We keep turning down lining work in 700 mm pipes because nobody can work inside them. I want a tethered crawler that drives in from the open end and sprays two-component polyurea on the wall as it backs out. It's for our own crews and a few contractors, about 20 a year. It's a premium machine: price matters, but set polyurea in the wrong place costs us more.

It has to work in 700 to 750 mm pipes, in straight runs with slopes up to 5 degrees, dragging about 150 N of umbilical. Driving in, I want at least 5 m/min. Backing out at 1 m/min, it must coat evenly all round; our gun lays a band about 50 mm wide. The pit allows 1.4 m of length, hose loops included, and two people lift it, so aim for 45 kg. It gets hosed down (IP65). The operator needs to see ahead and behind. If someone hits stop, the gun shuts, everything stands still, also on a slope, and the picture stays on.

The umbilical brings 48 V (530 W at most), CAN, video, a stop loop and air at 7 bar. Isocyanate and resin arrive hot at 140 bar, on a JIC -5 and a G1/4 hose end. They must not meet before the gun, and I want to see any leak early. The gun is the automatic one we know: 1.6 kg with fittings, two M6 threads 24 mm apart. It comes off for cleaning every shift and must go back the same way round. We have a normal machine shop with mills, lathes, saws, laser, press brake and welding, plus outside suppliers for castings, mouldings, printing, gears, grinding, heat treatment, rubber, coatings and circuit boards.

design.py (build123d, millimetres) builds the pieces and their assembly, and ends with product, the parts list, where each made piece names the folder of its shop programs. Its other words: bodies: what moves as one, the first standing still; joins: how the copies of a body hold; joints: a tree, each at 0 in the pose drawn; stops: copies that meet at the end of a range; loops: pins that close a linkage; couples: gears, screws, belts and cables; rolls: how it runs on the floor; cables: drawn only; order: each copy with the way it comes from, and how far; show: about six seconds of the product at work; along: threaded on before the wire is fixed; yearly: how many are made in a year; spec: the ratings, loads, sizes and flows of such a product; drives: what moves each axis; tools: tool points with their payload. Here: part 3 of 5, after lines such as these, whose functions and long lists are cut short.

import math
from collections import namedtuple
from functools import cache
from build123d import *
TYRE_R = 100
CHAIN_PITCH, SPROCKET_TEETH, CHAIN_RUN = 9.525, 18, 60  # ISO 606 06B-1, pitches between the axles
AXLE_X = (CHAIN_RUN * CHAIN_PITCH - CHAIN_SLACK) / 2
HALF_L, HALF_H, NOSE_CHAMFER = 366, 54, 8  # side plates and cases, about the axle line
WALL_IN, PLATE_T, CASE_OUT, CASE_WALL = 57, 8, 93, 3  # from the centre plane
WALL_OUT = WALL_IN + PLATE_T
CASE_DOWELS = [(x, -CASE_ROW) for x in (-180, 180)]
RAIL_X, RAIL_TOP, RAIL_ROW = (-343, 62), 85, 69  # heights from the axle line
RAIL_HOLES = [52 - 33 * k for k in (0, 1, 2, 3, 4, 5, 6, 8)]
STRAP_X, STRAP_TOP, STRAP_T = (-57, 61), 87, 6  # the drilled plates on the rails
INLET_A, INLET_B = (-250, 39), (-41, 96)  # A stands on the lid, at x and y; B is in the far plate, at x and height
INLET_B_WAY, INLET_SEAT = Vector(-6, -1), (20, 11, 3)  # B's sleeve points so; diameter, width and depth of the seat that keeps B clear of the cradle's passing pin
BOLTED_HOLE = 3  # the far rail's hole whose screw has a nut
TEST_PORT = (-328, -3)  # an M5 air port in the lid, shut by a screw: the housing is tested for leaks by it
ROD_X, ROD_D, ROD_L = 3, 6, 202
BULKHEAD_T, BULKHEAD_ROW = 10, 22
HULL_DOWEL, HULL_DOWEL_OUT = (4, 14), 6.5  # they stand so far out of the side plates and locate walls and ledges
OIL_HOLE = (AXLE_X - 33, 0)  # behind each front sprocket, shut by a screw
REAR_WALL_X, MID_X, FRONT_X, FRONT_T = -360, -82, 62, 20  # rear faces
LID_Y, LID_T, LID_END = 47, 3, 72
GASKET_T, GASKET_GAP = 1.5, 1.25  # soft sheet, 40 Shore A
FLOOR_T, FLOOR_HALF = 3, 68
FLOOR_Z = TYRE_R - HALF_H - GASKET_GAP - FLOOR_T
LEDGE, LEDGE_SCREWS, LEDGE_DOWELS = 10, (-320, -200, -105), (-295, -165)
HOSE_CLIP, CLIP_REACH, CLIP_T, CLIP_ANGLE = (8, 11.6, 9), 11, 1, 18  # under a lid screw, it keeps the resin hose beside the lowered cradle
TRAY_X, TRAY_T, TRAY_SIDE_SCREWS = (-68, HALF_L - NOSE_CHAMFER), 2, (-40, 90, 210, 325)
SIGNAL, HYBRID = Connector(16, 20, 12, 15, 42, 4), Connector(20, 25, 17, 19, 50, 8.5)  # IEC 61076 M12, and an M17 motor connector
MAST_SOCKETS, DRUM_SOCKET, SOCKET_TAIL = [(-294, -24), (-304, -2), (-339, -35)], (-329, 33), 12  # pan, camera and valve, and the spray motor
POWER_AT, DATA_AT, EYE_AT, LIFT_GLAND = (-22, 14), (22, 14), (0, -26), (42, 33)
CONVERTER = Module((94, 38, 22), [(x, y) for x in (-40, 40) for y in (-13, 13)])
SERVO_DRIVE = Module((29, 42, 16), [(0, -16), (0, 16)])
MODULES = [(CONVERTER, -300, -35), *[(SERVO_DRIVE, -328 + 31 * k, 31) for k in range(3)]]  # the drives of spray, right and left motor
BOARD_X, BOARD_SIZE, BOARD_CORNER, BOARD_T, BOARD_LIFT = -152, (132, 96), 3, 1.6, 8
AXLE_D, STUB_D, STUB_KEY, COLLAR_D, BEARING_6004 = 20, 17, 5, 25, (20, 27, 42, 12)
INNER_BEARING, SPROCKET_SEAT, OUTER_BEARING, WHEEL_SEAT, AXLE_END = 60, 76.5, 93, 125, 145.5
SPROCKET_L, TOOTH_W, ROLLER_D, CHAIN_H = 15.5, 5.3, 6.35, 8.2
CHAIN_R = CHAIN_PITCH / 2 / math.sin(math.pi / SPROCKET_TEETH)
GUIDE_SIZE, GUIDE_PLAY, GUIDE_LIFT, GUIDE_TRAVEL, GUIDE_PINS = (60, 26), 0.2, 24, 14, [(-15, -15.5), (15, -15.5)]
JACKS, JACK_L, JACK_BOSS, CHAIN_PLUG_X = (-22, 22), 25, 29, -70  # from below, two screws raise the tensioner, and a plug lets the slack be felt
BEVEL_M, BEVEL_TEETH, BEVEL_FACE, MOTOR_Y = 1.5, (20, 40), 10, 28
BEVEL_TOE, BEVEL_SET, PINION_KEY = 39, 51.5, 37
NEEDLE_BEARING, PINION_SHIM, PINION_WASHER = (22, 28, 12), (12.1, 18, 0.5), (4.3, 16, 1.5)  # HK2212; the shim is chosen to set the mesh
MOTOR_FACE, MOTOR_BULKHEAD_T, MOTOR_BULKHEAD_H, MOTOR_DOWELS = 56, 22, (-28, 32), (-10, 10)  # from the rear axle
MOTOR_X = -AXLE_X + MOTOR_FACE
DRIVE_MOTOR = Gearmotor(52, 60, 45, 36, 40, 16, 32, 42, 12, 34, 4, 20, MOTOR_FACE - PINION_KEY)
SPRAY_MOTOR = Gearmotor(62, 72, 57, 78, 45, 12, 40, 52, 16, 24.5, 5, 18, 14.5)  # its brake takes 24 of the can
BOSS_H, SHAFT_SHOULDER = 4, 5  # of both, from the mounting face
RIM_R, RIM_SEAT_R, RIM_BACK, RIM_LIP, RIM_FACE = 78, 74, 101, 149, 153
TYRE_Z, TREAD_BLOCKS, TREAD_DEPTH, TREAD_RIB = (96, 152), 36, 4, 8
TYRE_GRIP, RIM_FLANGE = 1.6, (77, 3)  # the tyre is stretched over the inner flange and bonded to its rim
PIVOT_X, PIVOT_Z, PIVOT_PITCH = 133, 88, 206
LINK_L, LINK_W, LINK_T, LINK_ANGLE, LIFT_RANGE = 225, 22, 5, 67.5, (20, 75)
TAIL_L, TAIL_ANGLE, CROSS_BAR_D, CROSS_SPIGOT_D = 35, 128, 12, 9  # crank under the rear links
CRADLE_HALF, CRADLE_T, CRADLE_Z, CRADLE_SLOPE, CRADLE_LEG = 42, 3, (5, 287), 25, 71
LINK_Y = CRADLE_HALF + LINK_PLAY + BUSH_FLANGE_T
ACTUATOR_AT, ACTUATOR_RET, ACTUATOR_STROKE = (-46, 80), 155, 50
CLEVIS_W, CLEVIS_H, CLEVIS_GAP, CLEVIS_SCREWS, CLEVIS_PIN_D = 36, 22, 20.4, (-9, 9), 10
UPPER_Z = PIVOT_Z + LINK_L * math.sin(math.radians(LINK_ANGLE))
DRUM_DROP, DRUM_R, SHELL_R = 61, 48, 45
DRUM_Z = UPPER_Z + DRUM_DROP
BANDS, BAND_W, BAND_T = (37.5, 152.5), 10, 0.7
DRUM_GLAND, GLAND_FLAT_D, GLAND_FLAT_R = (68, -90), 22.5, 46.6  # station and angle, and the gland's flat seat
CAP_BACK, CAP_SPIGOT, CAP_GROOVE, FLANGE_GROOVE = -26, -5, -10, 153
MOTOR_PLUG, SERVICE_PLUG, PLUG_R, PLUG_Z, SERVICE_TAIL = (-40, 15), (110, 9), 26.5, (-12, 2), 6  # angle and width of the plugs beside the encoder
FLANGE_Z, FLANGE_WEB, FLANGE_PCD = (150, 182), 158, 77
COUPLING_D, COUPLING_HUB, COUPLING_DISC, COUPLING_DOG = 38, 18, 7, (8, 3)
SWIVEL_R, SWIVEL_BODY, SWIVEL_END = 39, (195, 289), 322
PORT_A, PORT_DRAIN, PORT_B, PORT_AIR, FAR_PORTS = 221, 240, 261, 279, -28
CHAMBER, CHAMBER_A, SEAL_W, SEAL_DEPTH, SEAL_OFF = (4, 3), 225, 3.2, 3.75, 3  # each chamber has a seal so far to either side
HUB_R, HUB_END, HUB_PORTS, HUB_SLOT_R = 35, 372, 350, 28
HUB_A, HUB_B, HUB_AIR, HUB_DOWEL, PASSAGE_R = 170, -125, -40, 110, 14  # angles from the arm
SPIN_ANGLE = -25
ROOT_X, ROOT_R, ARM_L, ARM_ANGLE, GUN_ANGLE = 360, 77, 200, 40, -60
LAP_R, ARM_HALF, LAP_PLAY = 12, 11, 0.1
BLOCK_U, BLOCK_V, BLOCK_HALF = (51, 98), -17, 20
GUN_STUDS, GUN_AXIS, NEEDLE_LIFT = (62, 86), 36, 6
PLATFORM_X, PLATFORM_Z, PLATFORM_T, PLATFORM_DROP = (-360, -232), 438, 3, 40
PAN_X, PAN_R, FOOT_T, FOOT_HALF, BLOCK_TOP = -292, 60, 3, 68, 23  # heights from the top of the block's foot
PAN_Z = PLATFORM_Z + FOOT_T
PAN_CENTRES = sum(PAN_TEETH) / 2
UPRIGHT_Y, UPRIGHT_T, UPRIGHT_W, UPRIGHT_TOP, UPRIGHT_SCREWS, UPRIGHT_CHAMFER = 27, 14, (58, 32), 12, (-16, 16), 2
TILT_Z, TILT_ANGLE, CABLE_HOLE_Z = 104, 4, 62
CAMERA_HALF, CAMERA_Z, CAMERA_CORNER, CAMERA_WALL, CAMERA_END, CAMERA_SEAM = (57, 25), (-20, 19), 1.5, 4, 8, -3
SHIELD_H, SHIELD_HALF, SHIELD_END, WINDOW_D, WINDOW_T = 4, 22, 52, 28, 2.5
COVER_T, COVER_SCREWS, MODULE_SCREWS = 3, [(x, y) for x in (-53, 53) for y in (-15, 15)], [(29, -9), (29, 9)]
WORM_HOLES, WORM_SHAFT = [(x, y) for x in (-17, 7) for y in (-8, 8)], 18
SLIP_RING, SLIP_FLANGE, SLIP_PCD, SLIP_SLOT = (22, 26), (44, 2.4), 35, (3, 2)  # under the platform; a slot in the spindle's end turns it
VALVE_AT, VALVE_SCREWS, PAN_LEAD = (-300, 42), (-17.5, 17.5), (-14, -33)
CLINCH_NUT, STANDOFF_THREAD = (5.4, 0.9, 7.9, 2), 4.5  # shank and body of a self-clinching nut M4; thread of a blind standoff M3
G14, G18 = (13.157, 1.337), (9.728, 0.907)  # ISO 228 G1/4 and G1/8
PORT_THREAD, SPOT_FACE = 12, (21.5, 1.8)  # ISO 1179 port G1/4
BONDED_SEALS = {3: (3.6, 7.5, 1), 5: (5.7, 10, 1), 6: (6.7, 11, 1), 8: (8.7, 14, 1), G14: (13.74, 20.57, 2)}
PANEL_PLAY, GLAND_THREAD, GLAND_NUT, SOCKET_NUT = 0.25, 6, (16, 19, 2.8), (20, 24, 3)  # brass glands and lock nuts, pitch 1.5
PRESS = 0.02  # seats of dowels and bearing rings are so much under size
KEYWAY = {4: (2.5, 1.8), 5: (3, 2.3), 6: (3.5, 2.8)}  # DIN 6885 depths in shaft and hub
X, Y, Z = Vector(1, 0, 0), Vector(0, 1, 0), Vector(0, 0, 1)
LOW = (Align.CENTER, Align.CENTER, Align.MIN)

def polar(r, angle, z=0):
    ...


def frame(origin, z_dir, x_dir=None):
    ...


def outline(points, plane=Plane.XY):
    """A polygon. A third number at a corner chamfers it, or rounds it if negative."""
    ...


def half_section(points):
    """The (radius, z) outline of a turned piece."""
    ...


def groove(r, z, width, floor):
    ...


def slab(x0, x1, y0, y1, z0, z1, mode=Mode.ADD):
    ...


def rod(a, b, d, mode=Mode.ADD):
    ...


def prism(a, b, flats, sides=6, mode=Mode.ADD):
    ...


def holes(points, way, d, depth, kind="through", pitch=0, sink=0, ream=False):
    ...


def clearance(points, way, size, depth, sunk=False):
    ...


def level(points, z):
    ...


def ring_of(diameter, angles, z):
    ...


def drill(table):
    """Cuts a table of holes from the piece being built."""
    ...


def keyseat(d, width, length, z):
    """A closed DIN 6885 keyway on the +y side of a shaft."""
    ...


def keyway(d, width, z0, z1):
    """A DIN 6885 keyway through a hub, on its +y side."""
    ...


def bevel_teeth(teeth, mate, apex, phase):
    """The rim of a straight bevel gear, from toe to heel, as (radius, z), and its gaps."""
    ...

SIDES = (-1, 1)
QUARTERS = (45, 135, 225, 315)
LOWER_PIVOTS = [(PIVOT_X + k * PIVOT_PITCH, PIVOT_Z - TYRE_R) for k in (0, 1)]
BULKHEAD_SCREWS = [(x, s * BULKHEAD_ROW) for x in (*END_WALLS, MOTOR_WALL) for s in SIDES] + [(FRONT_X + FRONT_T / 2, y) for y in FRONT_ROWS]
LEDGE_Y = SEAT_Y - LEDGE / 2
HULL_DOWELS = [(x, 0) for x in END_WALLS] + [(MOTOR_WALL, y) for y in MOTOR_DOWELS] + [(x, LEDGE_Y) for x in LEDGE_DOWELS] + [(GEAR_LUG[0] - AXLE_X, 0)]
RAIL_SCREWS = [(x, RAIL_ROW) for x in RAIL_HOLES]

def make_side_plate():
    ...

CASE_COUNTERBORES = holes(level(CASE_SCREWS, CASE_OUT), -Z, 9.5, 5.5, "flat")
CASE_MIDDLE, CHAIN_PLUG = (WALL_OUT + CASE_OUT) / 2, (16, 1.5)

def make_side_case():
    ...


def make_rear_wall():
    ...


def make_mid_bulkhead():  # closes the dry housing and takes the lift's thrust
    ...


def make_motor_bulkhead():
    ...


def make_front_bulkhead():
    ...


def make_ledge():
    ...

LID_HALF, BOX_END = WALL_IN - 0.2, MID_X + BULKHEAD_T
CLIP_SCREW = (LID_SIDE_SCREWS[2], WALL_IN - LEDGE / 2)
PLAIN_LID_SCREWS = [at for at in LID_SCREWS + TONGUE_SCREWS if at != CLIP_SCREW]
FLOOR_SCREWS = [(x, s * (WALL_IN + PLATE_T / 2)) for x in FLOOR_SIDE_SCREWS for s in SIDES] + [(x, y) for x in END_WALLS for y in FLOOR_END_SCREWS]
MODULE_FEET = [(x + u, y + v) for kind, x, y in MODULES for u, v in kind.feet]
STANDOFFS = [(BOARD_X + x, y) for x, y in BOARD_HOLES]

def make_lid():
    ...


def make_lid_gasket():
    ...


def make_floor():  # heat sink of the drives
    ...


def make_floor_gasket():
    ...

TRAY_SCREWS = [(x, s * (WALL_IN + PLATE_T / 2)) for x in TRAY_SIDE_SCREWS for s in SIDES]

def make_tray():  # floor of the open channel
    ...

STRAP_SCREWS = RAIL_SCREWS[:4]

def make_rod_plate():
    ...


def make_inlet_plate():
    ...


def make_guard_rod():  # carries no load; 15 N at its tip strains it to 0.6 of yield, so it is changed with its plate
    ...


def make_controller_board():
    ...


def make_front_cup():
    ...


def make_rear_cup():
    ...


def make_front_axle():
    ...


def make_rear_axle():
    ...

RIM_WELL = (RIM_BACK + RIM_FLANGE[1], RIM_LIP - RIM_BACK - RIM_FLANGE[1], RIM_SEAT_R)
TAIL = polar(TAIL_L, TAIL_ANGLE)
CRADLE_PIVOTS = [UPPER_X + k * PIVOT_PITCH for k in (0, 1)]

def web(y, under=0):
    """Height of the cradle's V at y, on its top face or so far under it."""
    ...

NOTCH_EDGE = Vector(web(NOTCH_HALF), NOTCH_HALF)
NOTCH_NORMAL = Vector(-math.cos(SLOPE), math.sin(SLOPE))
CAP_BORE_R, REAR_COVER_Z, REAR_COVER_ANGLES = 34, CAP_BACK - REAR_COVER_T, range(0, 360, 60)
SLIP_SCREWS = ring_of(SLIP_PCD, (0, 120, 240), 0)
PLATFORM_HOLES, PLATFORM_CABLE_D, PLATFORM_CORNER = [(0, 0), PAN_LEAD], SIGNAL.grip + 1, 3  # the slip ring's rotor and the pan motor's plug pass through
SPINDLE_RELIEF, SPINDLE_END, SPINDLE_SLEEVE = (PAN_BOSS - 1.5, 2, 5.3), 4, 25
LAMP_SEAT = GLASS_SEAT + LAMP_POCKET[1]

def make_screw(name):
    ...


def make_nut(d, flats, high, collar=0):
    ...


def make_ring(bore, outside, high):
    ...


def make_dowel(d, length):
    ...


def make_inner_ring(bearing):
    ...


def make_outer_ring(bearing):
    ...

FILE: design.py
@cache
def make_lip_seal(bore, outside, wide):
    r, big = bore / 2, outside / 2
    with BuildPart() as seal:
        revolve(half_section([(r + 1.5, wide), (big, wide, 0.4), (big, 0, 0.4), (big - 1.8, 0), (big - 1.8, wide - 2), (r + 2.2, wide - 2), (r + 2.2, 0.4), (r + 1.4, 0.4), (r, 1.6), (r, 2.2), (r + 1.2, wide - 2), (r, wide - 0.9), (r, wide - 0.4)]), Axis.Z)
    return seal.part


@cache
def make_swivel_seal(land):
    r, ring = land / 2, land / 2 + SEAL_DEPTH + 0.5
    with BuildPart() as seal:
        revolve(half_section([(r, 0.1, 0.3), (ring, 0.1, -1.4), (ring, SEAL_W - 0.1, -1.4), (r, SEAL_W - 0.1, 0.3)]), Axis.Z)
    return seal.part


def make_standoff():
    with BuildPart() as standoff:
        Cylinder(2.1, BOARD_LIFT, align=LOW)
        drill(holes([(0, 0, BOARD_LIFT)], -Z, 3, STANDOFF_THREAD, "flat"))
    return standoff.part


def make_chain_plug():
    with BuildPart() as plug:
        revolve(half_section([(0, -12), (CHAIN_PLUG[0] / 2, -12, 1), (CHAIN_PLUG[0] / 2, 0), (10.5, 0), (10.5, 3, 0.5), (0, 3)]), Axis.Z)
        prism((0, 0, -4.5), (0, 0, 3), 8, mode=Mode.SUBTRACT)
    return plug.part

# ================================================================ Bought: drive parts
def make_tyre():
    (back, front), middle = TYRE_Z, sum(TYRE_Z) / 2
    with BuildPart() as tyre:
        with BuildSketch(Plane.XZ):
            with BuildLine():
                Polyline((RIM_R + 6, front), (RIM_R - TYRE_GRIP, front - 1), (RIM_R - TYRE_GRIP, RIM_LIP), (RIM_SEAT_R - TYRE_GRIP, RIM_LIP),
                         (RIM_SEAT_R - TYRE_GRIP, RIM_WELL[0]), (RIM_FLANGE[0], RIM_WELL[0]), (RIM_FLANGE[0], RIM_BACK), (RIM_R + 6, back))
                Spline((RIM_R + 6, back), (TYRE_R - 6, back + 2.5), (TYRE_R - 1.5, back + 10), (TYRE_R, middle), (TYRE_R - 1.5, front - 10), (TYRE_R - 6, front - 2.5), (RIM_R + 6, front))
            make_face()
            with Locations((TYRE_R, middle - TREAD_RIB), (TYRE_R, middle + TREAD_RIB)):
                Rectangle(2 * TREAD_DEPTH, 3, mode=Mode.SUBTRACT)
        revolve(axis=Axis.Z)
        shoulder = [(TYRE_R - TREAD_DEPTH, TREAD_RIB), (TYRE_R + 1, TREAD_RIB), (TYRE_R + 1, 30), (TYRE_R - 11, 30), (TYRE_R - 9.5, 23), (TYRE_R - 6, 17)]
        cuts = [Solid.extrude(outline([(r, middle + s * z) for r, z in shoulder], Plane.XZ.offset(-2.5)).face(), (0, -5, 0)).rotate(Axis.Z, 2.5 * s) for s in SIDES]
        cuts.append(Solid.make_box(TREAD_DEPTH + 1, 1.6, 2 * TREAD_RIB, Plane(origin=(TYRE_R - TREAD_DEPTH + 0.5, -0.8, middle - TREAD_RIB))).rotate(Axis.Z, 5))
        add([cut.rotate(Axis.Z, k * 360 / TREAD_BLOCKS) for cut in cuts for k in range(TREAD_BLOCKS)], mode=Mode.SUBTRACT)
    return tyre.part


def make_sprocket():
    tip, end = CHAIN_R + 2.2, SPROCKET_SEAT + SPROCKET_L
    with BuildPart() as sprocket:
        revolve(half_section([(AXLE_D / 2 + 0.01, SPROCKET_SEAT), (tip, SPROCKET_SEAT, 1), (tip, SPROCKET_SEAT + TOOTH_W, 1), (19, SPROCKET_SEAT + TOOTH_W), (19, end, 0.5), (AXLE_D / 2 + 0.01, end)]), Axis.Z)
        with BuildSketch(Plane.XY.offset(SPROCKET_SEAT)):
            with PolarLocations(CHAIN_R, SPROCKET_TEETH, 90):
                Circle(ROLLER_D / 2 + 0.03)
                Polygon((-1.35, -2.9), (3, -4.6), (3, 4.6), (-1.35, 2.9), align=None)
        extrude(amount=TOOTH_W, mode=Mode.SUBTRACT)
        keyway(AXLE_D, 6, SPROCKET_SEAT, end)
    return sprocket.part


def make_chain():
    half, shoe = SPROCKET_TEETH // 2, GUIDE_SIZE[0] / 3
    with BuildSketch() as loop:
        with BuildLine():
            upper = Polyline((-AXLE_X, CHAIN_R), (AXLE_X, CHAIN_R))
            lower = Polyline((AXLE_X, -CHAIN_R), (shoe, GUIDE_LIFT - CHAIN_R), (-shoe, GUIDE_LIFT - CHAIN_R), (-AXLE_X, -CHAIN_R))
            for s in SIDES:
                ThreePointArc((s * AXLE_X, CHAIN_R), (s * (AXLE_X + CHAIN_R), 0), (s * AXLE_X, -CHAIN_R))
        pitch_line = make_face()
        offset(amount=CHAIN_H / 2)
        offset(pitch_line, -CHAIN_H / 2, mode=Mode.SUBTRACT)
    wrapped = [(Vector(AXLE_X, 0) + polar(CHAIN_R, 90 - 180 * k / half)) * s for s in SIDES for k in range(1, half)]
    with BuildPart() as chain:
        extrude([Pos(0, 0, z) * loop.face() for z in (2.86, -5.36)], 2.5, dir=Z)
        with Locations(*wrapped, *[run @ (k / CHAIN_RUN) for run in (upper, lower) for k in range(CHAIN_RUN + 1)]):
            Cylinder(ROLLER_D / 2, 5.72)
    return chain.part


def make_bevel_wheel():
    rim, gaps = bevel_teeth(*BEVEL_TEETH[::-1], MOTOR_Y, 0)
    bore = AXLE_D / 2 + 0.01
    with BuildPart() as wheel:
        revolve(half_section([(bore, rim[0][1]), *rim, (18, rim[-1][1] + 1), (18, WALL_IN - 1, 0.5), (13, WALL_IN - 1), (13, INNER_BEARING), (bore, INNER_BEARING)]), Axis.Z)
        add(gaps, mode=Mode.SUBTRACT)
        keyway(AXLE_D, 6, MOTOR_Y, INNER_BEARING)
        rod((0, 0, BEVEL_SET), (0, 18, BEVEL_SET), 5, Mode.SUBTRACT)
    return wheel.part


PINION_RIM, PINION_GAPS = bevel_teeth(*BEVEL_TEETH, 0, 0.5)
PINION_TOE, PINION_END = PINION_RIM[0][1], MOTOR_FACE - SHAFT_SHOULDER - PINION_SHIM[2]


def make_bevel_pinion():
    bore, journal = DRIVE_MOTOR.shaft / 2 + 0.01, NEEDLE_BEARING[0] / 2 - 0.015
    with BuildPart() as pinion:
        revolve(half_section([(bore, PINION_TOE), *PINION_RIM, (journal, PINION_RIM[-1][1] + 0.7), (journal, PINION_END, 0.8), (bore, PINION_END)]), Axis.Z)
        add(PINION_GAPS, mode=Mode.SUBTRACT)
        keyway(DRIVE_MOTOR.shaft, DRIVE_MOTOR.key, PINION_KEY - DRIVE_MOTOR.key_l / 2 - 1, PINION_END)
    return pinion.part


def make_coupling():  # one hub of the Oldham coupling
    bore, (wide, high) = SPRAY_MOTOR.shaft / 2 + 0.01, COUPLING_DOG
    with BuildPart() as hub:
        revolve(half_section([(bore, 0), (10.5, 0), (10.5, 1), (COUPLING_D / 2, 1, 0.5), (COUPLING_D / 2, COUPLING_HUB + high), (bore + 1, COUPLING_HUB + high), (bore + 1, COUPLING_HUB), (bore, COUPLING_HUB)]), Axis.Z)
        with Locations((0, 0, COUPLING_HUB)):
            with PolarLocations((COUPLING_D + wide) / 2, 2, 135):
                Box(COUPLING_D, 2 * COUPLING_D, high, align=LOW, mode=Mode.SUBTRACT)
        keyway(SPRAY_MOTOR.shaft, SPRAY_MOTOR.key, 0, COUPLING_HUB)
    return hub.part


def make_coupling_disc():
    wide, high = COUPLING_DOG
    with BuildPart() as disc:
        Cylinder(COUPLING_D / 2, COUPLING_DISC, align=LOW)
        Cylinder(SPRAY_MOTOR.shaft / 2 + 3, COUPLING_DISC, align=LOW, mode=Mode.SUBTRACT)
        with Locations(*[Location((0, 0, z), (0, 0, angle)) for z, angle in ((0, 45), (COUPLING_DISC, 135))]):
            Box(2 * COUPLING_D, wide + 0.04, 2 * high + 0.2, mode=Mode.SUBTRACT)
    return disc.part


def make_gearmotor(m):
    can, end = -m.gear - m.can, -m.gear - m.can - m.encoder
    with BuildPart() as motor:
        revolve(half_section([(0, -10), (m.shaft / 2 + 5.05, -10), (m.shaft / 2 + 5.05, -5), (m.shaft / 2 + 2.55, -5), (m.shaft / 2 + 2.55, BOSS_H), (m.boss / 2 - 0.02, BOSS_H, 0.4), (m.boss / 2 - 0.02, 0), (m.d / 2, 0, 0.5), *groove(m.d / 2, -12, -0.6, m.d / 2 - 0.5), (m.d / 2, -m.gear, 0.5),
                              (m.can_d / 2, -m.gear), (m.can_d / 2, can, -2), (m.encoder_d / 2, can), (m.encoder_d / 2, end, 1), (0, end)]), Axis.Z)
        drill(holes(ring_of(m.pcd, QUARTERS, 0), -Z, 5, 10, "flat"))
    return motor.part


def plug_body(angle, width, z0, z1, wall=0, mode=Mode.ADD):
    with Locations(Location(polar(PLUG_R, angle, z0), (0, 0, angle))):
        Box(6.6 + 2 * wall, width + 2 * wall, z1 - z0, align=LOW, mode=mode)
        with Locations((3.3, width / 4, 0)):  # key
            Box(1.2, 1.5, z1 - z0, align=LOW, mode=mode)


def make_spray_motor():  # its two sockets face the drum's open rear
    mouth, floor = (z - FLANGE_Z[0] for z in (PLUG_Z[1] - 6, PLUG_Z[1]))
    with BuildPart() as motor:
        add(make_gearmotor(SPRAY_MOTOR))
        for sizes in (MOTOR_PLUG, SERVICE_PLUG):
            plug_body(*sizes, mouth, floor + 2, 1.4)
            plug_body(*sizes, mouth, floor, mode=Mode.SUBTRACT)
    return motor.part


def make_motor_plug(angle, width):  # held by its friction lock
    with BuildPart() as plug:
        plug_body(angle, width, *PLUG_Z, PRESS)
    return plug.part


def make_gearmotor_shaft(m):
    r = m.shaft / 2
    with BuildPart() as shaft:
        revolve(half_section([(0, -10), (r + 5, -10), (r + 5, -5), (r + 2.5, -5), (r + 2.5, SHAFT_SHOULDER), (r - 0.005, SHAFT_SHOULDER), (r - 0.005, m.reach, 0.4), (0, m.reach)]), Axis.Z)
        keyseat(m.shaft, m.key, m.key_l, m.key_at)
        drill(holes([(0, 0, m.reach)], -Z, 4, 10, "flat"))  # DIN 332 centre thread
    return shaft.part


def make_worm_motor():
    with BuildPart() as motor:
        slab(-21, 11, -13, 13, -20, 0)
        fillet(motor.edges().filter_by(Axis.Z), 2)
        rod((-21, 0, -10), (-43, 0, -10), 19)
        rod((-43, 0, -10), (-45, 0, -10), 7)
        Cylinder(4.7, 0.8, align=LOW)
        drill(holes(level(WORM_HOLES, 0), -Z, 3, 5, "flat") + holes([(0, 0, 0.8)], -Z, 6.06, 15.8, "flat"))
    return motor.part


def make_worm_shaft():
    with BuildPart() as shaft:
        rod((0, 0, -15), (0, 0, WORM_SHAFT), 5.98)
        slab(2.5, 4, -3, 3, 7, WORM_SHAFT, Mode.SUBTRACT)
    return shaft.part


def make_actuator():
    with BuildPart() as housing:
        with BuildSketch(Plane.XY.offset(14)):
            SlotCenterPoint((-19, 0), (0, 0), 44)
        extrude(amount=30)
        fillet(housing.edges().group_by(Axis.Z)[0] + housing.edges().group_by(Axis.Z)[-1], 2.5)
        slab(-10, 10, -10, 10, 0, 14)
        rod((0, -10, 0), (0, 10, 0), 20)
        rod((0, 0, 44), (0, 0, 124), 33)
        rod((0, 0, 124), (0, 0, 138), 36)
        rod((-38, 0, 44), (-38, 0, 99), 34)
        drill(holes([(0, -10, 0)], Y, CLEVIS_PIN_D + 0.1, 20) + holes([(0, 0, 138)], -Z, 20.1, 94, "flat"))
    return housing.part


def make_actuator_rod():
    with BuildPart() as bar:
        revolve(half_section([(0, 44), (10, 44), (10, ACTUATOR_RET + 11, 2), (0, ACTUATOR_RET + 11)]), Axis.Z)
        drill(holes([(0, -10, ACTUATOR_RET)], Y, CROSS_BAR_D + 0.1, 20))
    return bar.part


# ================================================================ Bought: fittings and electrics
SLEEVE_L, TAPER_L, BANJO_HIGH, BANJO_TAIL = 30, 6.5, 5.1, 22  # ISO 7-1 R1/8 has 6.5 of useful thread
BANJO_D, BANJO_OVER, BANJO_HEAD, BANJO_NUT = 19, 5, (20, 3), (17, 4)
A_INLET_HIGH, A_INLET_STUD, PORT_SEAL = 12, 10, BONDED_SEALS[G14]


@cache
def make_elbow(thread, high):
    """A crimped hose elbow: its thread points down, its sleeve along +x at that height."""
    flats, head, bore, length, seat = (19, 14, 5, PORT_THREAD, 0) if thread == G14 else (13, 12, 3.5, TAPER_L, 1)
    with BuildPart() as elbow:
        rod((0, 0, -length), (0, 0, seat), thread[0])
        rod((0, 0, seat), (0, 0, high), head - 2)
        prism((0, 0, seat), (0, 0, 8), flats)
        if high > 30:
            prism((0, 0, high - 21), (0, 0, high - 10), head + 1)  # swivel nut
        slab(-head / 2, head / 2, -head / 2, head / 2, high - head / 2, high + head / 2)
        rod((0, 0, high), (SLEEVE_L, 0, high), head - 4)
        drill(holes([(0, 0, -length)], Z, bore, length + high + 2, "flat") + holes([(SLEEVE_L, 0, high)], -X, bore - 0.5, SLEEVE_L, "flat"))
    return elbow.part


def make_banjo_elbow(high):
    """It stands still between two bonded seals while its hollow bolt is screwed home."""
    half = BANJO_D / 2
    with BuildPart() as elbow:
        Cylinder(half, high, align=LOW)
        slab(-half, half, -half, half, high - 7, high + BANJO_OVER)
        chamfer(elbow.edges().filter_by(Axis.Z).group_by(Axis.Z)[-1], 2)
        rod((0, 0, high), (SLEEVE_L, 0, high), 9.6)
        rod((0, 0, high - 3), (0, 0, high + 3), G14[0] + 3, Mode.SUBTRACT)
        drill(holes([(0, 0, 0)], Z, G14[0] + 0.04, high + BANJO_OVER) + holes([(SLEEVE_L, 0, high)], -X, 4.5, SLEEVE_L, "flat"))
    return elbow.part


def make_banjo_bolt(high):
    r, neck = G14[0] / 2, high + BANJO_OVER + PORT_SEAL[2]
    top = neck + BANJO_HEAD[1]
    with BuildPart() as bolt:
        revolve(half_section([(0, -PORT_THREAD), (r, -PORT_THREAD, 0.8), (r, neck), (BANJO_HEAD[0] / 2, neck), (BANJO_HEAD[0] / 2, top, 0.8), (0, top)]), Axis.Z)
        prism((0, 0, top - 4), (0, 0, top), 6, mode=Mode.SUBTRACT)
        drill(holes([(0, 0, -PORT_THREAD)], Z, 6, PORT_THREAD + high + 2, "flat") + holes([(r, 0, high)], -X, 3.6, 2 * r))
    return bolt.part


def make_banjo():  # pushed through its plate and held by a nut: it need not turn
    with BuildPart() as banjo:
        revolve(half_section([(0, -BANJO_TAIL), (G14[0] / 2, -BANJO_TAIL, 0.8), (G14[0] / 2, 0), (BANJO_D / 2, 0), (BANJO_D / 2, 2 * BANJO_HIGH, -3), (0, 2 * BANJO_HIGH)]), Axis.Z)
        rod((0, 0, BANJO_HIGH), (SLEEVE_L, 0, BANJO_HIGH), 9.6)
        drill(holes([(0, 0, -BANJO_TAIL)], Z, 5.5, BANJO_TAIL + BANJO_HIGH + 2.6, "flat") + holes([(SLEEVE_L, 0, BANJO_HIGH)], -X, 4.5, SLEEVE_L, "flat"))
    return banjo.part


def make_a_banjo():  # a nut holds its blind stud in the lid, and it comes off with the lid; it is fed from above, by a JIC -5 nipple that B's hose does not fit
    top, (r, nipple) = A_INLET_HIGH + BANJO_HIGH, (12.7 / 2, 18)
    with BuildPart() as banjo:
        revolve(half_section([(0, -A_INLET_STUD), (4, -A_INLET_STUD, 0.8), (4, 0), (BANJO_D / 2, 0), (BANJO_D / 2, top, -1), (r, top), (r, top + nipple, 2.5), (0, top + nipple)]), Axis.Z)
        prism((0, 0, top), (0, 0, top + 4), 14)
        rod((0, 0, A_INLET_HIGH), (SLEEVE_L, 0, A_INLET_HIGH), 9.6)
        drill(holes([(0, 0, top + nipple)], -Z, 5.5, nipple + BANJO_HIGH + 2.6, "flat") + holes([(SLEEVE_L, 0, A_INLET_HIGH)], -X, 4.5, SLEEVE_L, "flat"))
    return banjo.part


def make_plug():
    with BuildPart() as plug:
        rod((0, 0, -6), (0, 0, 1), 8)
        prism((0, 0, 1), (0, 0, 6), 11)
        chamfer(plug.edges().group_by(Axis.Z)[-1], 0.8)
    return plug.part


def make_lock_lever():
    with BuildPart() as lever:
        rod((0, 0, 7.96 - HUB_R), (0, 0, -12), 4)
        rod((0, 0, -12), (0, 0, 2), 5)
        rod((0, 0, 2), (0, 0, 11), 9)
        with BuildSketch(Plane(origin=(0, 0, 7), z_dir=X, x_dir=Y)):
            RectangleRounded(5, 6, 2)
        with BuildSketch(Plane(origin=(44, 0, 13), z_dir=X, x_dir=Y)):
            RectangleRounded(12, 5, 2)
        loft()
    return lever.part


def band():
    """The section of a band round the drum and the cradle's web."""
    corner = NOTCH_EDGE + NOTCH_NORMAL * CRADLE_T
    touch = polar(DRUM_R, math.degrees(math.atan2(corner.Y, corner.X) - math.acos(DRUM_R / corner.length)))
    with BuildSketch() as loop:
        with BuildLine():
            ThreePointArc(touch, (DRUM_R, 0), (touch.X, -touch.Y))
            Polyline(touch, corner, (web(0, CRADLE_T), 0), (corner.X, -corner.Y), (touch.X, -touch.Y))
        inside = make_face()
        offset(amount=BAND_T)
        add(inside, mode=Mode.SUBTRACT)
    return loop.sketch


def make_worm_band():
    with BuildPart() as clamp:
        extrude(band(), BAND_W / 2, both=True)
        with PolarLocations(DRUM_R, 36, -10, 126):
            Box(4, 1.2, BAND_W - 3, mode=Mode.SUBTRACT)
        with Locations(Location(polar(DRUM_R + 0.2, 68), (0, 0, 68))):
            Box(3, 14, BAND_W, align=(Align.MIN, Align.CENTER, Align.CENTER))
            with Locations((4.2, 0, 0)):
                Cylinder(4, 20, rotation=(90, 0, 0))
    return clamp.part


def make_key_band():
    with BuildPart() as clamp:
        extrude(band(), BAND_W / 2, both=True)
        with Locations(Location(polar(DRUM_R + 0.2, -42), (0, 0, -42))):
            Box(9, 18, BAND_W, align=(Align.MIN, Align.CENTER, Align.CENTER))
            with Locations((9, 0, 0)):
                Cone(6.5, 3.5, 28, rotation=(0, 90, 0), align=LOW)
    return clamp.part


BUNDLE_D, ARM_HOSE_D, TIE_W, TIE_T = 22.4, 6.5, 3.6, 1.2  # the ties are drawn tight, 0.3 into the jackets
CLIP_HIGH = HOSE_CLIP[1] / 2 + 0.2


def make_hose_tie():
    with BuildPart() as tie:
        Cylinder(BUNDLE_D / 2 + TIE_T, TIE_W)
        slab(0, BUNDLE_D / 2 + 4.6, -3, 3, -3, 3)
        Cylinder(BUNDLE_D / 2, 6, mode=Mode.SUBTRACT)
    return tie.part


def make_hose_clip():  # about its screw
    bore, outside, wide = HOSE_CLIP
    with BuildPart() as clip:
        with BuildSketch():
            Circle(wide / 2)
            Rectangle(wide, CLIP_REACH, align=(Align.CENTER, Align.MAX))
        extrude(amount=CLIP_T)
        for d, mode in ((outside, Mode.ADD), (bore, Mode.SUBTRACT)):
            rod((-wide / 2, -CLIP_REACH, CLIP_HIGH), (wide / 2, -CLIP_REACH, CLIP_HIGH), d, mode)
        drill(clearance([(0, 0, 0)], Z, 4, CLIP_T))
    return clip.part


def make_arm_tie():
    w, h, r = 2 * LAP_R, 2 * (ARM_HALF + ARM_HOSE_D + 0.3), 5.5
    with BuildPart() as tie:
        with BuildSketch():
            RectangleRounded(w + 2 * TIE_T, h + 2 * TIE_T, r + TIE_T)
            with Locations((0, -h / 2 - 2.3)):
                Rectangle(6, 4.6)
            RectangleRounded(w, h, r, mode=Mode.SUBTRACT)
        extrude(amount=TIE_W / 2, both=True)
    return tie.part


def make_gland(d, flats, high, cable):
    with BuildPart() as gland:
        revolve(half_section([(0, -GLAND_THREAD), (d / 2, -GLAND_THREAD), (d / 2, 12), (flats / 2 - 0.2, 12), (flats / 2 - 0.2, high, -3), (0, high)]), Axis.Z)
        prism((0, 0, 0), (0, 0, 4), flats)
        prism((0, 0, 7), (0, 0, 14), flats)
        Cylinder(cable / 2, 3 * high, mode=Mode.SUBTRACT)
    return gland.part


def make_grommet():
    neck, rim, bore, lip = PLATFORM_CABLE_D / 2, PLATFORM_CABLE_D / 2 + 1, SIGNAL.cable / 2, 2.5
    with BuildPart() as grommet:
        revolve(half_section([(bore, -PLATFORM_T - lip, -1), (rim, -PLATFORM_T - lip, 1.2), *groove(rim, -PLATFORM_T, PLATFORM_T, neck), (rim, lip, -1.5), (bore, lip, -1)]), Axis.Z)
    return grommet.part


def make_slip_ring():  # from the platform's underside
    (d, length), (flange, thick) = SLIP_RING, SLIP_FLANGE
    with BuildPart() as ring:
        revolve(half_section([(0, -length), (d / 2, -length, 0.5), (d / 2, -thick), (flange / 2, -thick), (flange / 2, 0), (4, 0), (4, -length / 2), (0, -length / 2)]), Axis.Z)
        drill(clearance(SLIP_SCREWS, -Z, 3, thick))
    return ring.part


SLIP_REACH = PLATFORM_T + FOOT_T + SPINDLE_END


def make_slip_rotor():  # its tang lies in the spindle's slot with play
    wide, deep = (size - 0.2 for size in SLIP_SLOT)
    with BuildPart() as rotor:
        revolve(half_section([(0, -SLIP_RING[1] / 2), (3.97, -SLIP_RING[1] / 2), (3.97, SLIP_REACH - 2), (2.9, SLIP_REACH - 2), (2.9, SLIP_REACH + 3, 0.4), (0, SLIP_REACH + 3)]), Axis.Z)
        slab(-5, 5, -wide / 2, wide / 2, SLIP_REACH - 3, SLIP_REACH + deep)
    return rotor.part


MATING = (2, 10)  # of a lid socket's thread


def make_lid_socket(c):
    with BuildPart() as socket:
        revolve(half_section([(0, -SOCKET_TAIL), (c.shank / 2, -SOCKET_TAIL, 0.8), (c.shank / 2, 0), (c.flange / 2, 0), (c.flange / 2, 4, 0.5), (c.thread / 2 + 2, 4), (c.thread / 2 + 2, MATING[1], 0.5),
                              (c.thread / 2, MATING[1]), (c.thread / 2, MATING[0]), (0, MATING[0])]), Axis.Z)
    return socket.part


def make_lid_plug(c):
    r, nut = c.grip / 2, MATING[1] + 1
    with BuildPart() as plug:
        revolve(half_section([(0, MATING[0]), (c.thread / 2, MATING[0], 0.5), (c.thread / 2, nut), (r, nut, 0.5), (r, nut + 9, 0.5), (r - 1, nut + 9), (r - 1, c.length - 12), (c.cable / 2 + 1.2, c.length), (0, c.length)]), Axis.Z)
    return plug.part


def make_socket(d, tail):
    with BuildPart() as socket:
        revolve(half_section([(0, -tail), (d / 2, -tail), (d / 2, 0), (d / 2 + 3.5, 0), (d / 2 + 3.5, 3), (d / 2 + 2.5, 3), (d / 2 + 2.5, 11, 1), (d / 2 - 1.5, 11), (d / 2 - 1.5, 2), (0, 2)]), Axis.Z)
        with Locations((0, 0, 2)):
            with PolarLocations(d / 5, 4):
                Cylinder(0.8, 6, align=LOW)
    return socket.part


def make_tow_eye():
    with BuildPart() as eye:
        rod((0, 0, -17), (0, 0, 0), 10)
        Cone(12.5, 9, 8, align=LOW)
        with Locations((0, 0, 22.5)):
            Torus(17.5, 5, rotation=(90, 0, 0))
    return eye.part


def make_module(kind):
    w, d, h = kind.size
    with BuildPart() as module:
        Box(w, d, h - 4, align=LOW)
        chamfer(module.edges().filter_by(Axis.Z), 1.5)
        with Locations((w / 2 - 5, 0, h - 4), (5 - w / 2, 0, h - 4)):
            Box(7, d - 10, 4, align=LOW)  # plugs
        drill(holes(level(kind.feet, 0), Z, 3, 7, "flat"))
    return module.part


def make_air_valve():
    with BuildPart() as valve:
        slab(-22, 22, -13.5, 13.5, -18, 0)
        slab(22, 34, -11, 11, -17, -1)
        slab(34, 58, -13, 13, -17.5, -0.5)  # coil
        rod((0, -6, -18), (0, -6, -32), 12)  # outlet
        rod((-22, 7, -9), (-38, 7, -9), 12)  # supply
        drill(holes([(x, 0, 0) for x in VALVE_SCREWS], -Z, 3.3, 18) + holes([(0, -6, -32)], Z, 6, 12, "flat") + holes([(-38, 7, -9)], X, 6, 12, "flat"))
    return valve.part


def make_camera_module():
    with BuildPart() as module:
        slab(18, 40, -15, 15, CAMERA_Z[0], 13)
        rod((40, 0, 0), (48.5, 0, 0), 14)  # lens
        drill(holes(level(MODULE_SCREWS, CAMERA_Z[0]), Z, 3, 7, "flat"))
    return module.part


def make_window():
    with BuildPart() as glass:
        Cylinder(WINDOW_D / 2, WINDOW_T, align=LOW)
    return glass.part


# ================================================================ Bought: the gun, about its hinge
GUN_HALF, GUN_TOP, MIX_U, PISTON_U, NOZZLE_U = 17, 52, 27, 108, 18
B_FOOT, B_WAY, B_HOSE_WAY = Vector(126, 43, 4), polar(1, 151), polar(4, 220, -3).normalized()  # the resin hose leaves sideways, clear of the jet
AIR_FOOT, AIR_WAY = Vector(84, 72, -26), polar(1, 166)
B_TAP, B_BRANCH = B_FOOT + B_WAY * 32, B_FOOT + B_WAY * 90
A_INLET, B_INLET, AIR_INLET = Vector(50, 10, 28), B_BRANCH + B_HOSE_WAY * 32, Vector(66, 30, -26)
STUB, STUB_L, NIPPLE_D, NIPPLE_L, FERRULE_L = (8, 1), 7, 6.5, 8, 16
A_STUB, B_STUB, AIR_STUB = (Vector(75, 21, GUN_HALF), -Z), (Vector(B_TAP.X, GUN_TOP, B_TAP.Z), -Y), (Vector(96, 28, -GUN_HALF), Z)
MIXER = Vector(MIX_U, GUN_AXIS, 0)
A_PATH = [A_INLET - X * NIPPLE_L, (75, 10, 28), (75, 21, 22), (75, 21, 8), (75, 30, 4), (MIX_U, 30, 4), MIXER]
B_PATH = [B_INLET + B_HOSE_WAY * NIPPLE_L, B_BRANCH, B_TAP, (B_TAP.X, 42, 4), (MIX_U, 42, 4), MIXER]
AIR_PATH = [AIR_INLET - X * NIPPLE_L, (96, 28, -26), (96, 28, -8), (99, 31, -5), (PISTON_U, 31, -5)]
HANDLE_FOOT, HANDLE_WAY = B_FOOT + B_WAY * 29, polar(1, 61)
A_SPINDLE, BLEED_AT, BLEED_WAY = Vector(101, 8, 27), Vector(121, GUN_AXIS, 0), Vector(0, -5, 6).normalized()  # the A valve's handle, and the screw on the air cylinder


def gun_passage(path):
    for a, b in zip(map(Vector, path), map(Vector, path[1:])):
        over = (b - a).normalized() * 0.7
        rod(a - over, b + over, 2.4, Mode.SUBTRACT)


def stub(at, way, mode=Mode.ADD):
    rod(at, at + way * STUB_L, STUB[0], mode)


def gun_envelope():
    v = GUN_AXIS
    with BuildPart() as body:
        slab(40, 104, LAP_R, GUN_TOP, -GUN_HALF, GUN_HALF)
        fillet(body.edges().filter_by(Axis.Z).group_by(Axis.X)[0], 10)
        chamfer(body.edges().group_by(Axis.Z)[0] + body.edges().group_by(Axis.Z)[-1], 2)
        ribs = [p for u in (25, 28, 31, 34) for p in ((u, v + 11.5), (u + 1, v + 10.3), (u + 2, v + 11.5))]
        revolve(outline([(NOZZLE_U, v), (NOZZLE_U, v + 5), (23, v + 11.5), *ribs, (44, v + 11.5), (44, v)]), Axis((0, v, 0), X))  # air cap and its ring
        revolve(outline([(103, v), (103, v + 14), (133, v + 14, -7), (133, v)]), Axis((0, v, 0), X))  # air cylinder
    return body.part


def make_gun_body():
    with BuildPart() as body:
        add(gun_envelope())
        rod(BLEED_AT, BLEED_AT + BLEED_WAY * 16, 12)
        rod(BLEED_AT, BLEED_AT + BLEED_WAY * 19, 6)
        prism(BLEED_AT + BLEED_WAY * 17, BLEED_AT + BLEED_WAY * 19, 3, mode=Mode.SUBTRACT)
        rod((NOZZLE_U, GUN_AXIS, 0), (PISTON_U, GUN_AXIS, 0), 4.06, Mode.SUBTRACT)
        rod((PISTON_U - 1, GUN_AXIS, 0), (PISTON_U + 6 + NEEDLE_LIFT + 4, GUN_AXIS, 0), 17, Mode.SUBTRACT)
        rod((PISTON_U, GUN_AXIS, 0), (PISTON_U + 6 + NEEDLE_LIFT, GUN_AXIS, 0), 20.06, Mode.SUBTRACT)
        rod((PISTON_U + 6, GUN_AXIS, 0), (134, GUN_AXIS, 0), 2.5, Mode.SUBTRACT)  # vent
        drill(holes([(u, LAP_R, 0) for u in GUN_STUDS], Y, 6, 10, "flat"))
        for seat, path in ((A_STUB, A_PATH), (B_STUB, B_PATH), (AIR_STUB, AIR_PATH)):
            stub(*seat, Mode.SUBTRACT)
            gun_passage(path)
    return body.part


def make_gun_needle():
    with BuildPart() as needle:
        rod((MIX_U - 3.5, GUN_AXIS, 0), (PISTON_U, GUN_AXIS, 0), 4)
        rod((PISTON_U, GUN_AXIS, 0), (PISTON_U + 6, GUN_AXIS, 0), 20)
    return needle.part


def make_gun_a_valve():
    with BuildPart() as valve:
        slab(58, 86, 3, 18, BLOCK_HALF + 0.5, 34)
        chamfer(valve.edges().group_by(Axis.Z)[-1], 4)
        slab(66, 84, 14, 27, GUN_HALF, 26)
        rod(A_SPINDLE - X * 17, A_SPINDLE, 9)
        rod(A_SPINDLE, A_SPINDLE + X * 7, 5)
        prism(A_INLET, A_INLET + X * 8, 12)
        rod(A_INLET, A_INLET - X * NIPPLE_L, NIPPLE_D)
        stub(*A_STUB)
        gun_passage(A_PATH)
    return valve.part


def make_gun_b_valve():
    along = lambda t: B_FOOT + B_WAY * t
    with BuildPart() as valve:
        rod(along(4), along(104), 12)
        for start, end, flats in ((4, 18, 16), (36, 44, 15), (50, 60, 17), (68, 78, 17), (84, 96, 15)):
            prism(along(start), along(end), flats)
        prism(along(100), along(121), 18, 4)
        rod(along(111) + Z * 9, along(111) + Z * 12, 10)
        prism(along(111) + Z * 9.5, along(111) + Z * 12, 4, mode=Mode.SUBTRACT)
        rod(B_BRANCH, B_INLET + B_HOSE_WAY * NIPPLE_L, NIPPLE_D)
        prism(B_BRANCH + B_HOSE_WAY * 13, B_BRANCH + B_HOSE_WAY * 22, 10)
        prism(B_BRANCH + B_HOSE_WAY * 24, B_INLET, 11)
        rod(HANDLE_FOOT, HANDLE_FOOT + HANDLE_WAY * 13, 5)
        rod(B_TAP, B_STUB[0], 9)
        add(gun_envelope(), mode=Mode.SUBTRACT)
        stub(*B_STUB)
        gun_passage(B_PATH)
    return valve.part


def make_gun_air_valve():
    along = lambda t: AIR_FOOT + AIR_WAY * t
    with BuildPart() as valve:
        slab(AIR_INLET.X, 102, 22, 74, -33, -GUN_HALF)
        rod(along(0), along(86), 10)
        for start, end, flats in ((20, 38, 19), (42, 54, 21), (57, 70, 17)):
            prism(along(start), along(end), flats)
        prism(along(80), along(96), 15, 4)
        for t, reach in ((75, 15), (91, 26)):
            rod(along(t), along(t) + polar(reach, 238), 7)
        rod(AIR_INLET, AIR_INLET - X * NIPPLE_L, NIPPLE_D)
        stub(*AIR_STUB)
        gun_passage(AIR_PATH)
    return valve.part


def make_gun_handle():
    with BuildPart() as handle:
        for out, back, size in ((6.5, 0, (8, 12)), (13, 1, (15, 13)), (32, 7, (6, 9))):
            with BuildSketch(Plane(origin=HANDLE_FOOT + HANDLE_WAY * out - B_WAY * back, z_dir=HANDLE_WAY, x_dir=B_WAY)):
                Rectangle(*size)
        loft(ruled=True)
        rod(HANDLE_FOOT, HANDLE_FOOT + HANDLE_WAY * 13, 5, Mode.SUBTRACT)
    return handle.part


def make_gun_a_handle():
    with BuildPart() as handle:
        extrude(outline([(0, -6, -1), (13, -5, -2), (18, 2, -1.5), (18, 4), (0, 4, -1)], Plane(origin=A_SPINDLE)), 4.5, both=True)
        rod(A_SPINDLE, A_SPINDLE + X * 7, 5, Mode.SUBTRACT)
    return handle.part


def make_gun_plate():
    with BuildPart() as plate:
        slab(55, 100, 30, 47, GUN_HALF, GUN_HALF + 0.8)
    return plate.part


# ================================================================ Places
side = lambda s, x=0: frame((x, 0, TYRE_R), s * Y, -s * X)
plate_at = lambda s, y, t: frame((0, y + t if s > 0 else -y, TYRE_R), -Y, X)
wall_at = lambda x: frame((x, 0, TYRE_R), X, Y)
outward = lambda s, points, y: [frame((x, s * y, TYRE_R + z), s * Y) for x, z in points]
both_sides = lambda points, y: [p for s in SIDES for p in outward(s, points, y)]
heads = lambda place, table, sunk=0: [place * frame(h.at + h.way * sunk, -h.way) for h in table]
key_at = lambda d, width, z: frame((0, d / 2 - KEYWAY[width][0], z), Y, Z)
spoke = lambda r, angle, z, way: frame(polar(r, angle, z), polar(1, angle), way)
link_at = lambda x, s: frame((x, LINK_Y + LINK_T if s > 0 else -LINK_Y, PIVOT_Z), -Y, X) * Rot(0, 0, 180 - LINK_ANGLE)
point = lambda place, *p: [round(c, 3) for c in (place * Pos(*p)).position]
heading = lambda place, *v: [round(c, 5) for c in (place * Pos(*v)).position - place.position]

CORNERS = [side(s, x) for s in SIDES for x in (-AXLE_X, AXLE_X)]  # right rear, right front, left rear, left front
REAR_CORNERS, FRONT_CORNERS = CORNERS[::2], CORNERS[1::2]
MOTOR_BULKHEAD = wall_at(MOTOR_X - MOTOR_BULKHEAD_T)
PINIONS = [frame((-AXLE_X, s * MOTOR_Y, TYRE_R), X, Y) for s in SIDES]
MOTORS = [frame((MOTOR_X, s * MOTOR_Y, TYRE_R), -X, -Y) for s in SIDES]
GEAR_COVERS = [frame((-AXLE_X, 0, TYRE_R), s * Y, X) for s in SIDES]
UPPER_PIVOTS = [(x, UPPER_Z - TYRE_R) for x in CRADLE_PIVOTS]
CRANK = Vector(point(link_at(PIVOT_X, -1), *TAIL)) + Y * LINK_Y
ANCHOR = Vector(ACTUATOR_AT[0], 0, ACTUATOR_AT[1])
THRUST, EXTENSION = (CRANK - ANCHOR).normalized(), (CRANK - ANCHOR).length - ACTUATOR_RET
ACTUATOR = frame(ANCHOR, THRUST, Y.cross(THRUST))
DRUM = frame((0, 0, DRUM_Z), X, Z)
DRUM_OUTLET = DRUM * spoke(GLAND_FLAT_R, *DRUM_GLAND[::-1], Z)
REAR_COVER = DRUM * Pos(0, 0, REAR_COVER_Z)
GLAND_WALL = GLAND_FLAT_R - math.sqrt(SHELL_R ** 2 - GLAND_NUT[1] ** 2 / 3)  # down to the nut's corners
ROTOR = DRUM * Rot(0, 0, SPIN_ANGLE)
COUPLING = ROTOR * Pos(0, 0, FLANGE_Z[0] + SHAFT_SHOULDER)
ROOT = ROTOR * frame((ROOT_R, 0, ROOT_X), Y, Z)
ARM = ROOT * Rot(0, 0, ARM_ANGLE)
GUN = ARM * Location((ARM_L, 0, 0), (0, 0, GUN_ANGLE - ARM_ANGLE))
PAN = Pos(PAN_X, 0, PAN_Z)
PAN_PINION_AT = PAN * Location((-PAN_CENTRES, 0, 0), (0, 0, 180))
CAMERA = PAN * Location((0, 0, TILT_Z), (0, -TILT_ANGLE, 0))

COVER = CAMERA * Pos(0, 0, CAMERA_Z[0] - COVER_T)
TILT_MOTOR = CAMERA * frame((0, CAMERA_WALL - CAMERA_HALF[1], 0), -Y, X)
UPRIGHTS = [PAN * frame((0, s * UPRIGHT_Y, TILT_Z), s * Y, -s * X) for s in SIDES]
VALVE, SLIP = Pos(*VALVE_AT, PLATFORM_Z - PLATFORM_T), Pos(PAN_X, 0, PLATFORM_Z - PLATFORM_T)
LAMP = CAMERA * frame((CAMERA_HALF[0] - LAMP_SEAT, 0, 0), X)
LID_Z = TYRE_R + LID_Y + LID_T
MAST_PLACES, DRUM_PLACE = [Pos(x, y, LID_Z) for x, y in MAST_SOCKETS], Pos(*DRUM_SOCKET, LID_Z)
CLIP = Location((*CLIP_SCREW, LID_Z), (0, 0, CLIP_ANGLE))
A_HIGH, B_HIGH, OUTLET_HIGH, DRAIN_HIGH, AIR_HIGH = 14, 30, 35, 26, 41  # heights of the elbows
on_seal = lambda r, angle, z, way: spoke(r - SPOT_FACE[1] + PORT_SEAL[2], angle, z, way)
ELBOW_A, ELBOW_B = DRUM * on_seal(SWIVEL_R, 0, PORT_A, -Z), DRUM * on_seal(SWIVEL_R, 0, PORT_B, -Z)
ELBOW_DRAIN, ELBOW_AIR = DRUM * spoke(SWIVEL_R, FAR_PORTS, PORT_DRAIN, -Z), DRUM * spoke(SWIVEL_R, FAR_PORTS, PORT_AIR, -Z)
OUTLET_A, OUTLET_B = [ROTOR * on_seal(HUB_R, a, HUB_PORTS, Z) * Rot(0, 0, turn) for a, turn in ((HUB_A, 0), (HUB_B, 40))]
OUTLET_AIR = ROTOR * spoke(HUB_R, HUB_AIR, HUB_PORTS, Z)
INLETS = [frame((*INLET_A, LID_Z + BONDED_SEALS[8][2]), Z, -X), frame((INLET_B[0], WALL_OUT + INLET_SEAT[2], TYRE_R + INLET_B[1]), -Y, (INLET_B_WAY.X, 0, INLET_B_WAY.Y))]
FERRULES = [GUN * frame(A_INLET, -X), GUN * frame(B_INLET, B_HOSE_WAY), GUN * frame(AIR_INLET, -X)]
SPINE_Y, SPINE = 6, [(55, 429, -6), (-15, 435, 0), (-62, 428, 19), (-104, 406, 35)]  # the hose bundle: x, z and slope
TIED = SPINE[::3]
TIE_PLACES = [frame((x, SPINE_Y, z), (math.cos(math.radians(slope)), 0, math.sin(math.radians(slope))), -Y) for x, z, slope in TIED]
ARM_TIE_X = 94
ARM_TIE = ARM * frame((ARM_TIE_X, 0, 0), X, Y)
SCREWS = {"Case screw": "ISO4762 M5x30", "Bulkhead screw": "ISO7380 M5x16", "Ledge screw": "ISO7380 M4x16", "Lid screw": "ISO7380 M4x10", "Floor screw": "ISO7380 M4x12", "Tray screw": "ISO7380 M4x10", "Module screw": "ISO7380 M3x10",
          "Board screw": "ISO7380 M3x5", "Plate screw": "ISO7380 M6x12", "Rail screw": "ISO7380 M6x8", "Tensioner screw": f"ISO4026 M8x{JACK_L}", "Carrier screw": "ISO7380 M4x12", "Wheel screw": "ISO10642 M6x16",
          "Bevel set screw": "ISO4026 M5x5", "Pinion screw": "ISO7380 M4x10", "Motor screw": "ISO4762 M5x25", "Clevis screw": "ISO7380 M6x20", "Crank screw": "ISO7380 M6x16", "Tie screw": "ISO7380 M4x10",
          "Shell screw": "ISO10642 M4x8", "Flange bolt": "ISO4762 M5x40", "Spray motor screw": "ISO4762 M5x16", "Collar screw": "ISO10642 M4x16", "Root screw": "ISO4762 M5x30", "Hinge screw": "ISO7380 M8x30",
          "Gun screw": "ISO4026 M6x16", "Post screw": "ISO7380 M6x12", "Platform screw": "ISO7380 M6x10", "Foot screw": "ISO4762 M4x8", "Valve screw": "ISO4762 M3x22", "Pan base screw": "ISO10642 M4x20",
          "Pan motor screw": "ISO10642 M3x10", "Pan set screw": "ISO4026 M3x4", "Table screw": "ISO10642 M3x10", "Upright screw": "ISO10642 M4x20", "Tilt set screw": "ISO4026 M4x8", "Tilt motor screw": "ISO10642 M3x8",
          "Cover screw": "ISO10642 M3x8", "Rear cover screw": "ISO7380 M3x8", "Oil screw": "ISO7380 M5x8", "Plate bolt": "ISO7380 M6x20", "Test screw": "ISO7380 M5x8", "Clip screw": "ISO7380 M4x12",
          "Gear cover screw": "ISO7380 M3x10", "Gallery plug": "ISO4026 M5x5", "Slip ring screw": "ISO7380 M3x6"}


def placed(part, places):
    return [place * part for place in places]


def screws(name, places):
    return placed(make_screw(SCREWS[name]), places)


if __name__ == "__main__":
    bearings = [c * Pos(0, 0, z) for z in (INNER_BEARING, OUTER_BEARING) for c in CORNERS]
    link_bushes = [frame((x, s * y, TYRE_R + z), way * s * Y) for points, y, way in ((LOWER_PIVOTS, LINK_Y + LINK_T, -1), (UPPER_PIVOTS, LINK_Y, 1)) for s in SIDES for x, z in points]
    modules = [Pos(x, y, FLOOR_Z + FLOOR_T) for _, x, y in MODULES]
    assembly = Compound(children=[
        *placed(make_side_plate(), [plate_at(s, WALL_IN, PLATE_T) for s in SIDES]),  # Side plate
        *placed(make_side_case(), [side(s) for s in SIDES]),  # Side case
        *screws("Case screw", [p for s in SIDES for p in heads(side(s), CASE_COUNTERBORES, CASE_COUNTERBORES[0].depth)]),  # Case screw
        *placed(make_dowel(5, 16), both_sides(CASE_DOWELS, WALL_IN + 0.5)),  # Case dowel
        *placed(make_dowel(*HULL_DOWEL), both_sides(HULL_DOWELS, WALL_IN - HULL_DOWEL_OUT)),  # Hull dowel
        *screws("Oil screw", [p * Rot(180, 0, 0) for p in both_sides([OIL_HOLE], WALL_IN)]),  # Oil screw
        wall_at(REAR_WALL_X) * make_rear_wall(),  # Rear wall-1
        MOTOR_BULKHEAD * make_motor_bulkhead(),  # Motor bulkhead-1
        wall_at(MID_X) * make_mid_bulkhead(),  # Mid bulkhead-1
        wall_at(FRONT_X) * make_front_bulkhead(),  # Front bulkhead-1
        *screws("Bulkhead screw", both_sides(BULKHEAD_SCREWS, WALL_OUT)),  # Bulkhead screw
        *placed(make_ledge(), [Pos(0, s * (WALL_IN - LEDGE / 2), TYRE_R + LEDGE_Y) for s in SIDES]),  # Ledge
        *screws("Ledge screw", [frame((x, s * (WALL_IN - LEDGE), TYRE_R + LEDGE_Y), -s * Y) for s in SIDES for x in LEDGE_SCREWS]),  # Ledge screw
        Pos(0, 0, LID_Z - LID_T - (GASKET_GAP + GASKET_T) / 2) * make_lid_gasket(),  # Lid gasket-1
        Pos(0, 0, LID_Z - LID_T) * make_lid(),  # Lid-1
        *screws("Lid screw", [Pos(x, y, LID_Z) for x, y in PLAIN_LID_SCREWS]),  # Lid screw
        CLIP * make_hose_clip(),  # Hose clip-1
        *screws("Clip screw", [CLIP * Pos(0, 0, CLIP_T)]),  # Clip screw
        Pos(*TEST_PORT, LID_Z) * make_ring(*BONDED_SEALS[5]),  # Test seal-1
        *screws("Test screw", [Pos(*TEST_PORT, LID_Z + BONDED_SEALS[5][2])]),  # Test screw
        Pos(0, 0, FLOOR_Z + FLOOR_T + (GASKET_GAP - GASKET_T) / 2) * make_floor_gasket(),  # Floor gasket-1
        Pos(0, 0, FLOOR_Z) * make_floor(),  # Floor-1
        *screws("Floor screw", [frame((x, y, FLOOR_Z), -Z) for x, y in FLOOR_SCREWS]),  # Floor screw
        Pos(0, 0, TYRE_R - HALF_H - TRAY_T) * make_tray(),  # Tray-1
        *screws("Tray screw", [frame((x, y, TYRE_R - HALF_H - TRAY_T), -Z) for x, y in TRAY_SCREWS]),  # Tray screw
        *placed(make_module(CONVERTER), modules[:1]),  # Converter
        *placed(make_module(SERVO_DRIVE), modules[1:]),  # Motor drive
        *placed(make_ring(*BONDED_SEALS[3]), [frame((x, y, FLOOR_Z), -Z) for x, y in MODULE_FEET]),  # Module seal
        *screws("Module screw", [frame((x, y, FLOOR_Z - BONDED_SEALS[3][2]), -Z) for x, y in MODULE_FEET]),  # Module screw
        *placed(make_standoff(), [Pos(x, y, FLOOR_Z) for x, y in STANDOFFS]),  # Standoff
        Pos(BOARD_X, 0, FLOOR_Z + BOARD_LIFT) * make_controller_board(),  # Controller board-1
        *screws("Board screw", [Pos(x, y, FLOOR_Z + BOARD_LIFT + BOARD_T) for x, y in STANDOFFS]),  # Board screw
        wall_at(BOX_END) * Pos(*LIFT_GLAND) * make_gland(12, 14, 19, 4),  # Gland-1
        DRUM_OUTLET * make_gland(GLAND_NUT[0], 18, 21, HYBRID.cable),  # Drum gland-1
        *placed(make_lid_socket(SIGNAL), MAST_PLACES),  # Mast socket
        *placed(make_lid_plug(SIGNAL), MAST_PLACES),  # Mast plug
        DRUM_PLACE * make_lid_socket(HYBRID),  # Drum socket-1
        DRUM_PLACE * make_lid_plug(HYBRID),  # Drum plug-1
        DRUM_PLACE * frame((0, 0, -LID_T), -Z, X) * make_nut(*SOCKET_NUT),  # Socket nut-1
        *placed(make_nut(*GLAND_NUT), [*[p * frame((0, 0, -LID_T), -Z, Y) for p in MAST_PLACES], DRUM_OUTLET * frame((0, 0, -GLAND_WALL), -Z, Y), DRUM * Pos(0, 0, CAP_BACK)]),  # Gland nut
        wall_at(REAR_WALL_X) * frame(POWER_AT, -Z) * make_socket(20, 14),  # Power socket-1
        wall_at(REAR_WALL_X) * frame(DATA_AT, -Z) * make_socket(16, 12),  # Data socket-1
        REAR_COVER * Rot(180, 0, 0) * make_socket(16, SERVICE_TAIL),  # Service socket-1
        wall_at(REAR_WALL_X) * frame(EYE_AT, -Z, X) * make_tow_eye(),  # Tow eye-1
        wall_at(REAR_WALL_X + BULKHEAD_T) * Pos(*EYE_AT) * make_nut(10, 16, 5),  # Tow eye nut-1
        plate_at(-1, WALL_OUT, STRAP_T) * make_rod_plate(),  # Rod plate-1
        plate_at(1, WALL_OUT, STRAP_T) * make_inlet_plate(),  # Inlet plate-1
        Pos(ROD_X, -WALL_OUT - STRAP_T - ROD_D / 2, TYRE_R + HALF_H + 0.5) * make_guard_rod(),  # Guard rod-1
        *screws("Plate screw", outward(-1, STRAP_SCREWS, WALL_OUT + STRAP_T) + outward(1, STRAP_SCREWS[:BOLTED_HOLE], WALL_OUT + STRAP_T)),  # Plate screw
        *screws("Plate bolt", outward(1, [STRAP_SCREWS[BOLTED_HOLE]], WALL_OUT + STRAP_T)),  # Plate bolt
        frame((RAIL_HOLES[BOLTED_HOLE], WALL_IN, TYRE_R + RAIL_ROW), -Y, X) * make_nut(6, 10, 5.2),  # Plate nut-1
        *screws("Rail screw", both_sides(RAIL_SCREWS[4:], WALL_OUT)),  # Rail screw
        INLETS[0] * make_a_banjo(),  # A inlet banjo-1
        Pos(*INLET_A, LID_Z) * make_ring(*BONDED_SEALS[8]),  # A inlet seal-1
        frame((*INLET_A, LID_Z - LID_T), -Z, X) * make_nut(8, 13, 4),  # A inlet nut-1
        INLETS[1] * make_banjo(),  # Inlet banjo-1
        INLETS[1] * frame((0, 0, INLET_SEAT[2] - STRAP_T), -Z) * make_nut(G14[0], *BANJO_NUT),  # Inlet nut-1
        *placed(make_rear_cup(), REAR_CORNERS),  # Rear cup
        *placed(make_front_cup(), FRONT_CORNERS),  # Front cup
        *placed(make_outer_ring(BEARING_6004), bearings),  # Axle bearing outer
        *placed(make_inner_ring(BEARING_6004), bearings),  # Axle bearing inner
        *placed(make_rear_axle(), REAR_CORNERS),  # Rear axle
        *placed(make_front_axle(), FRONT_CORNERS),  # Front axle
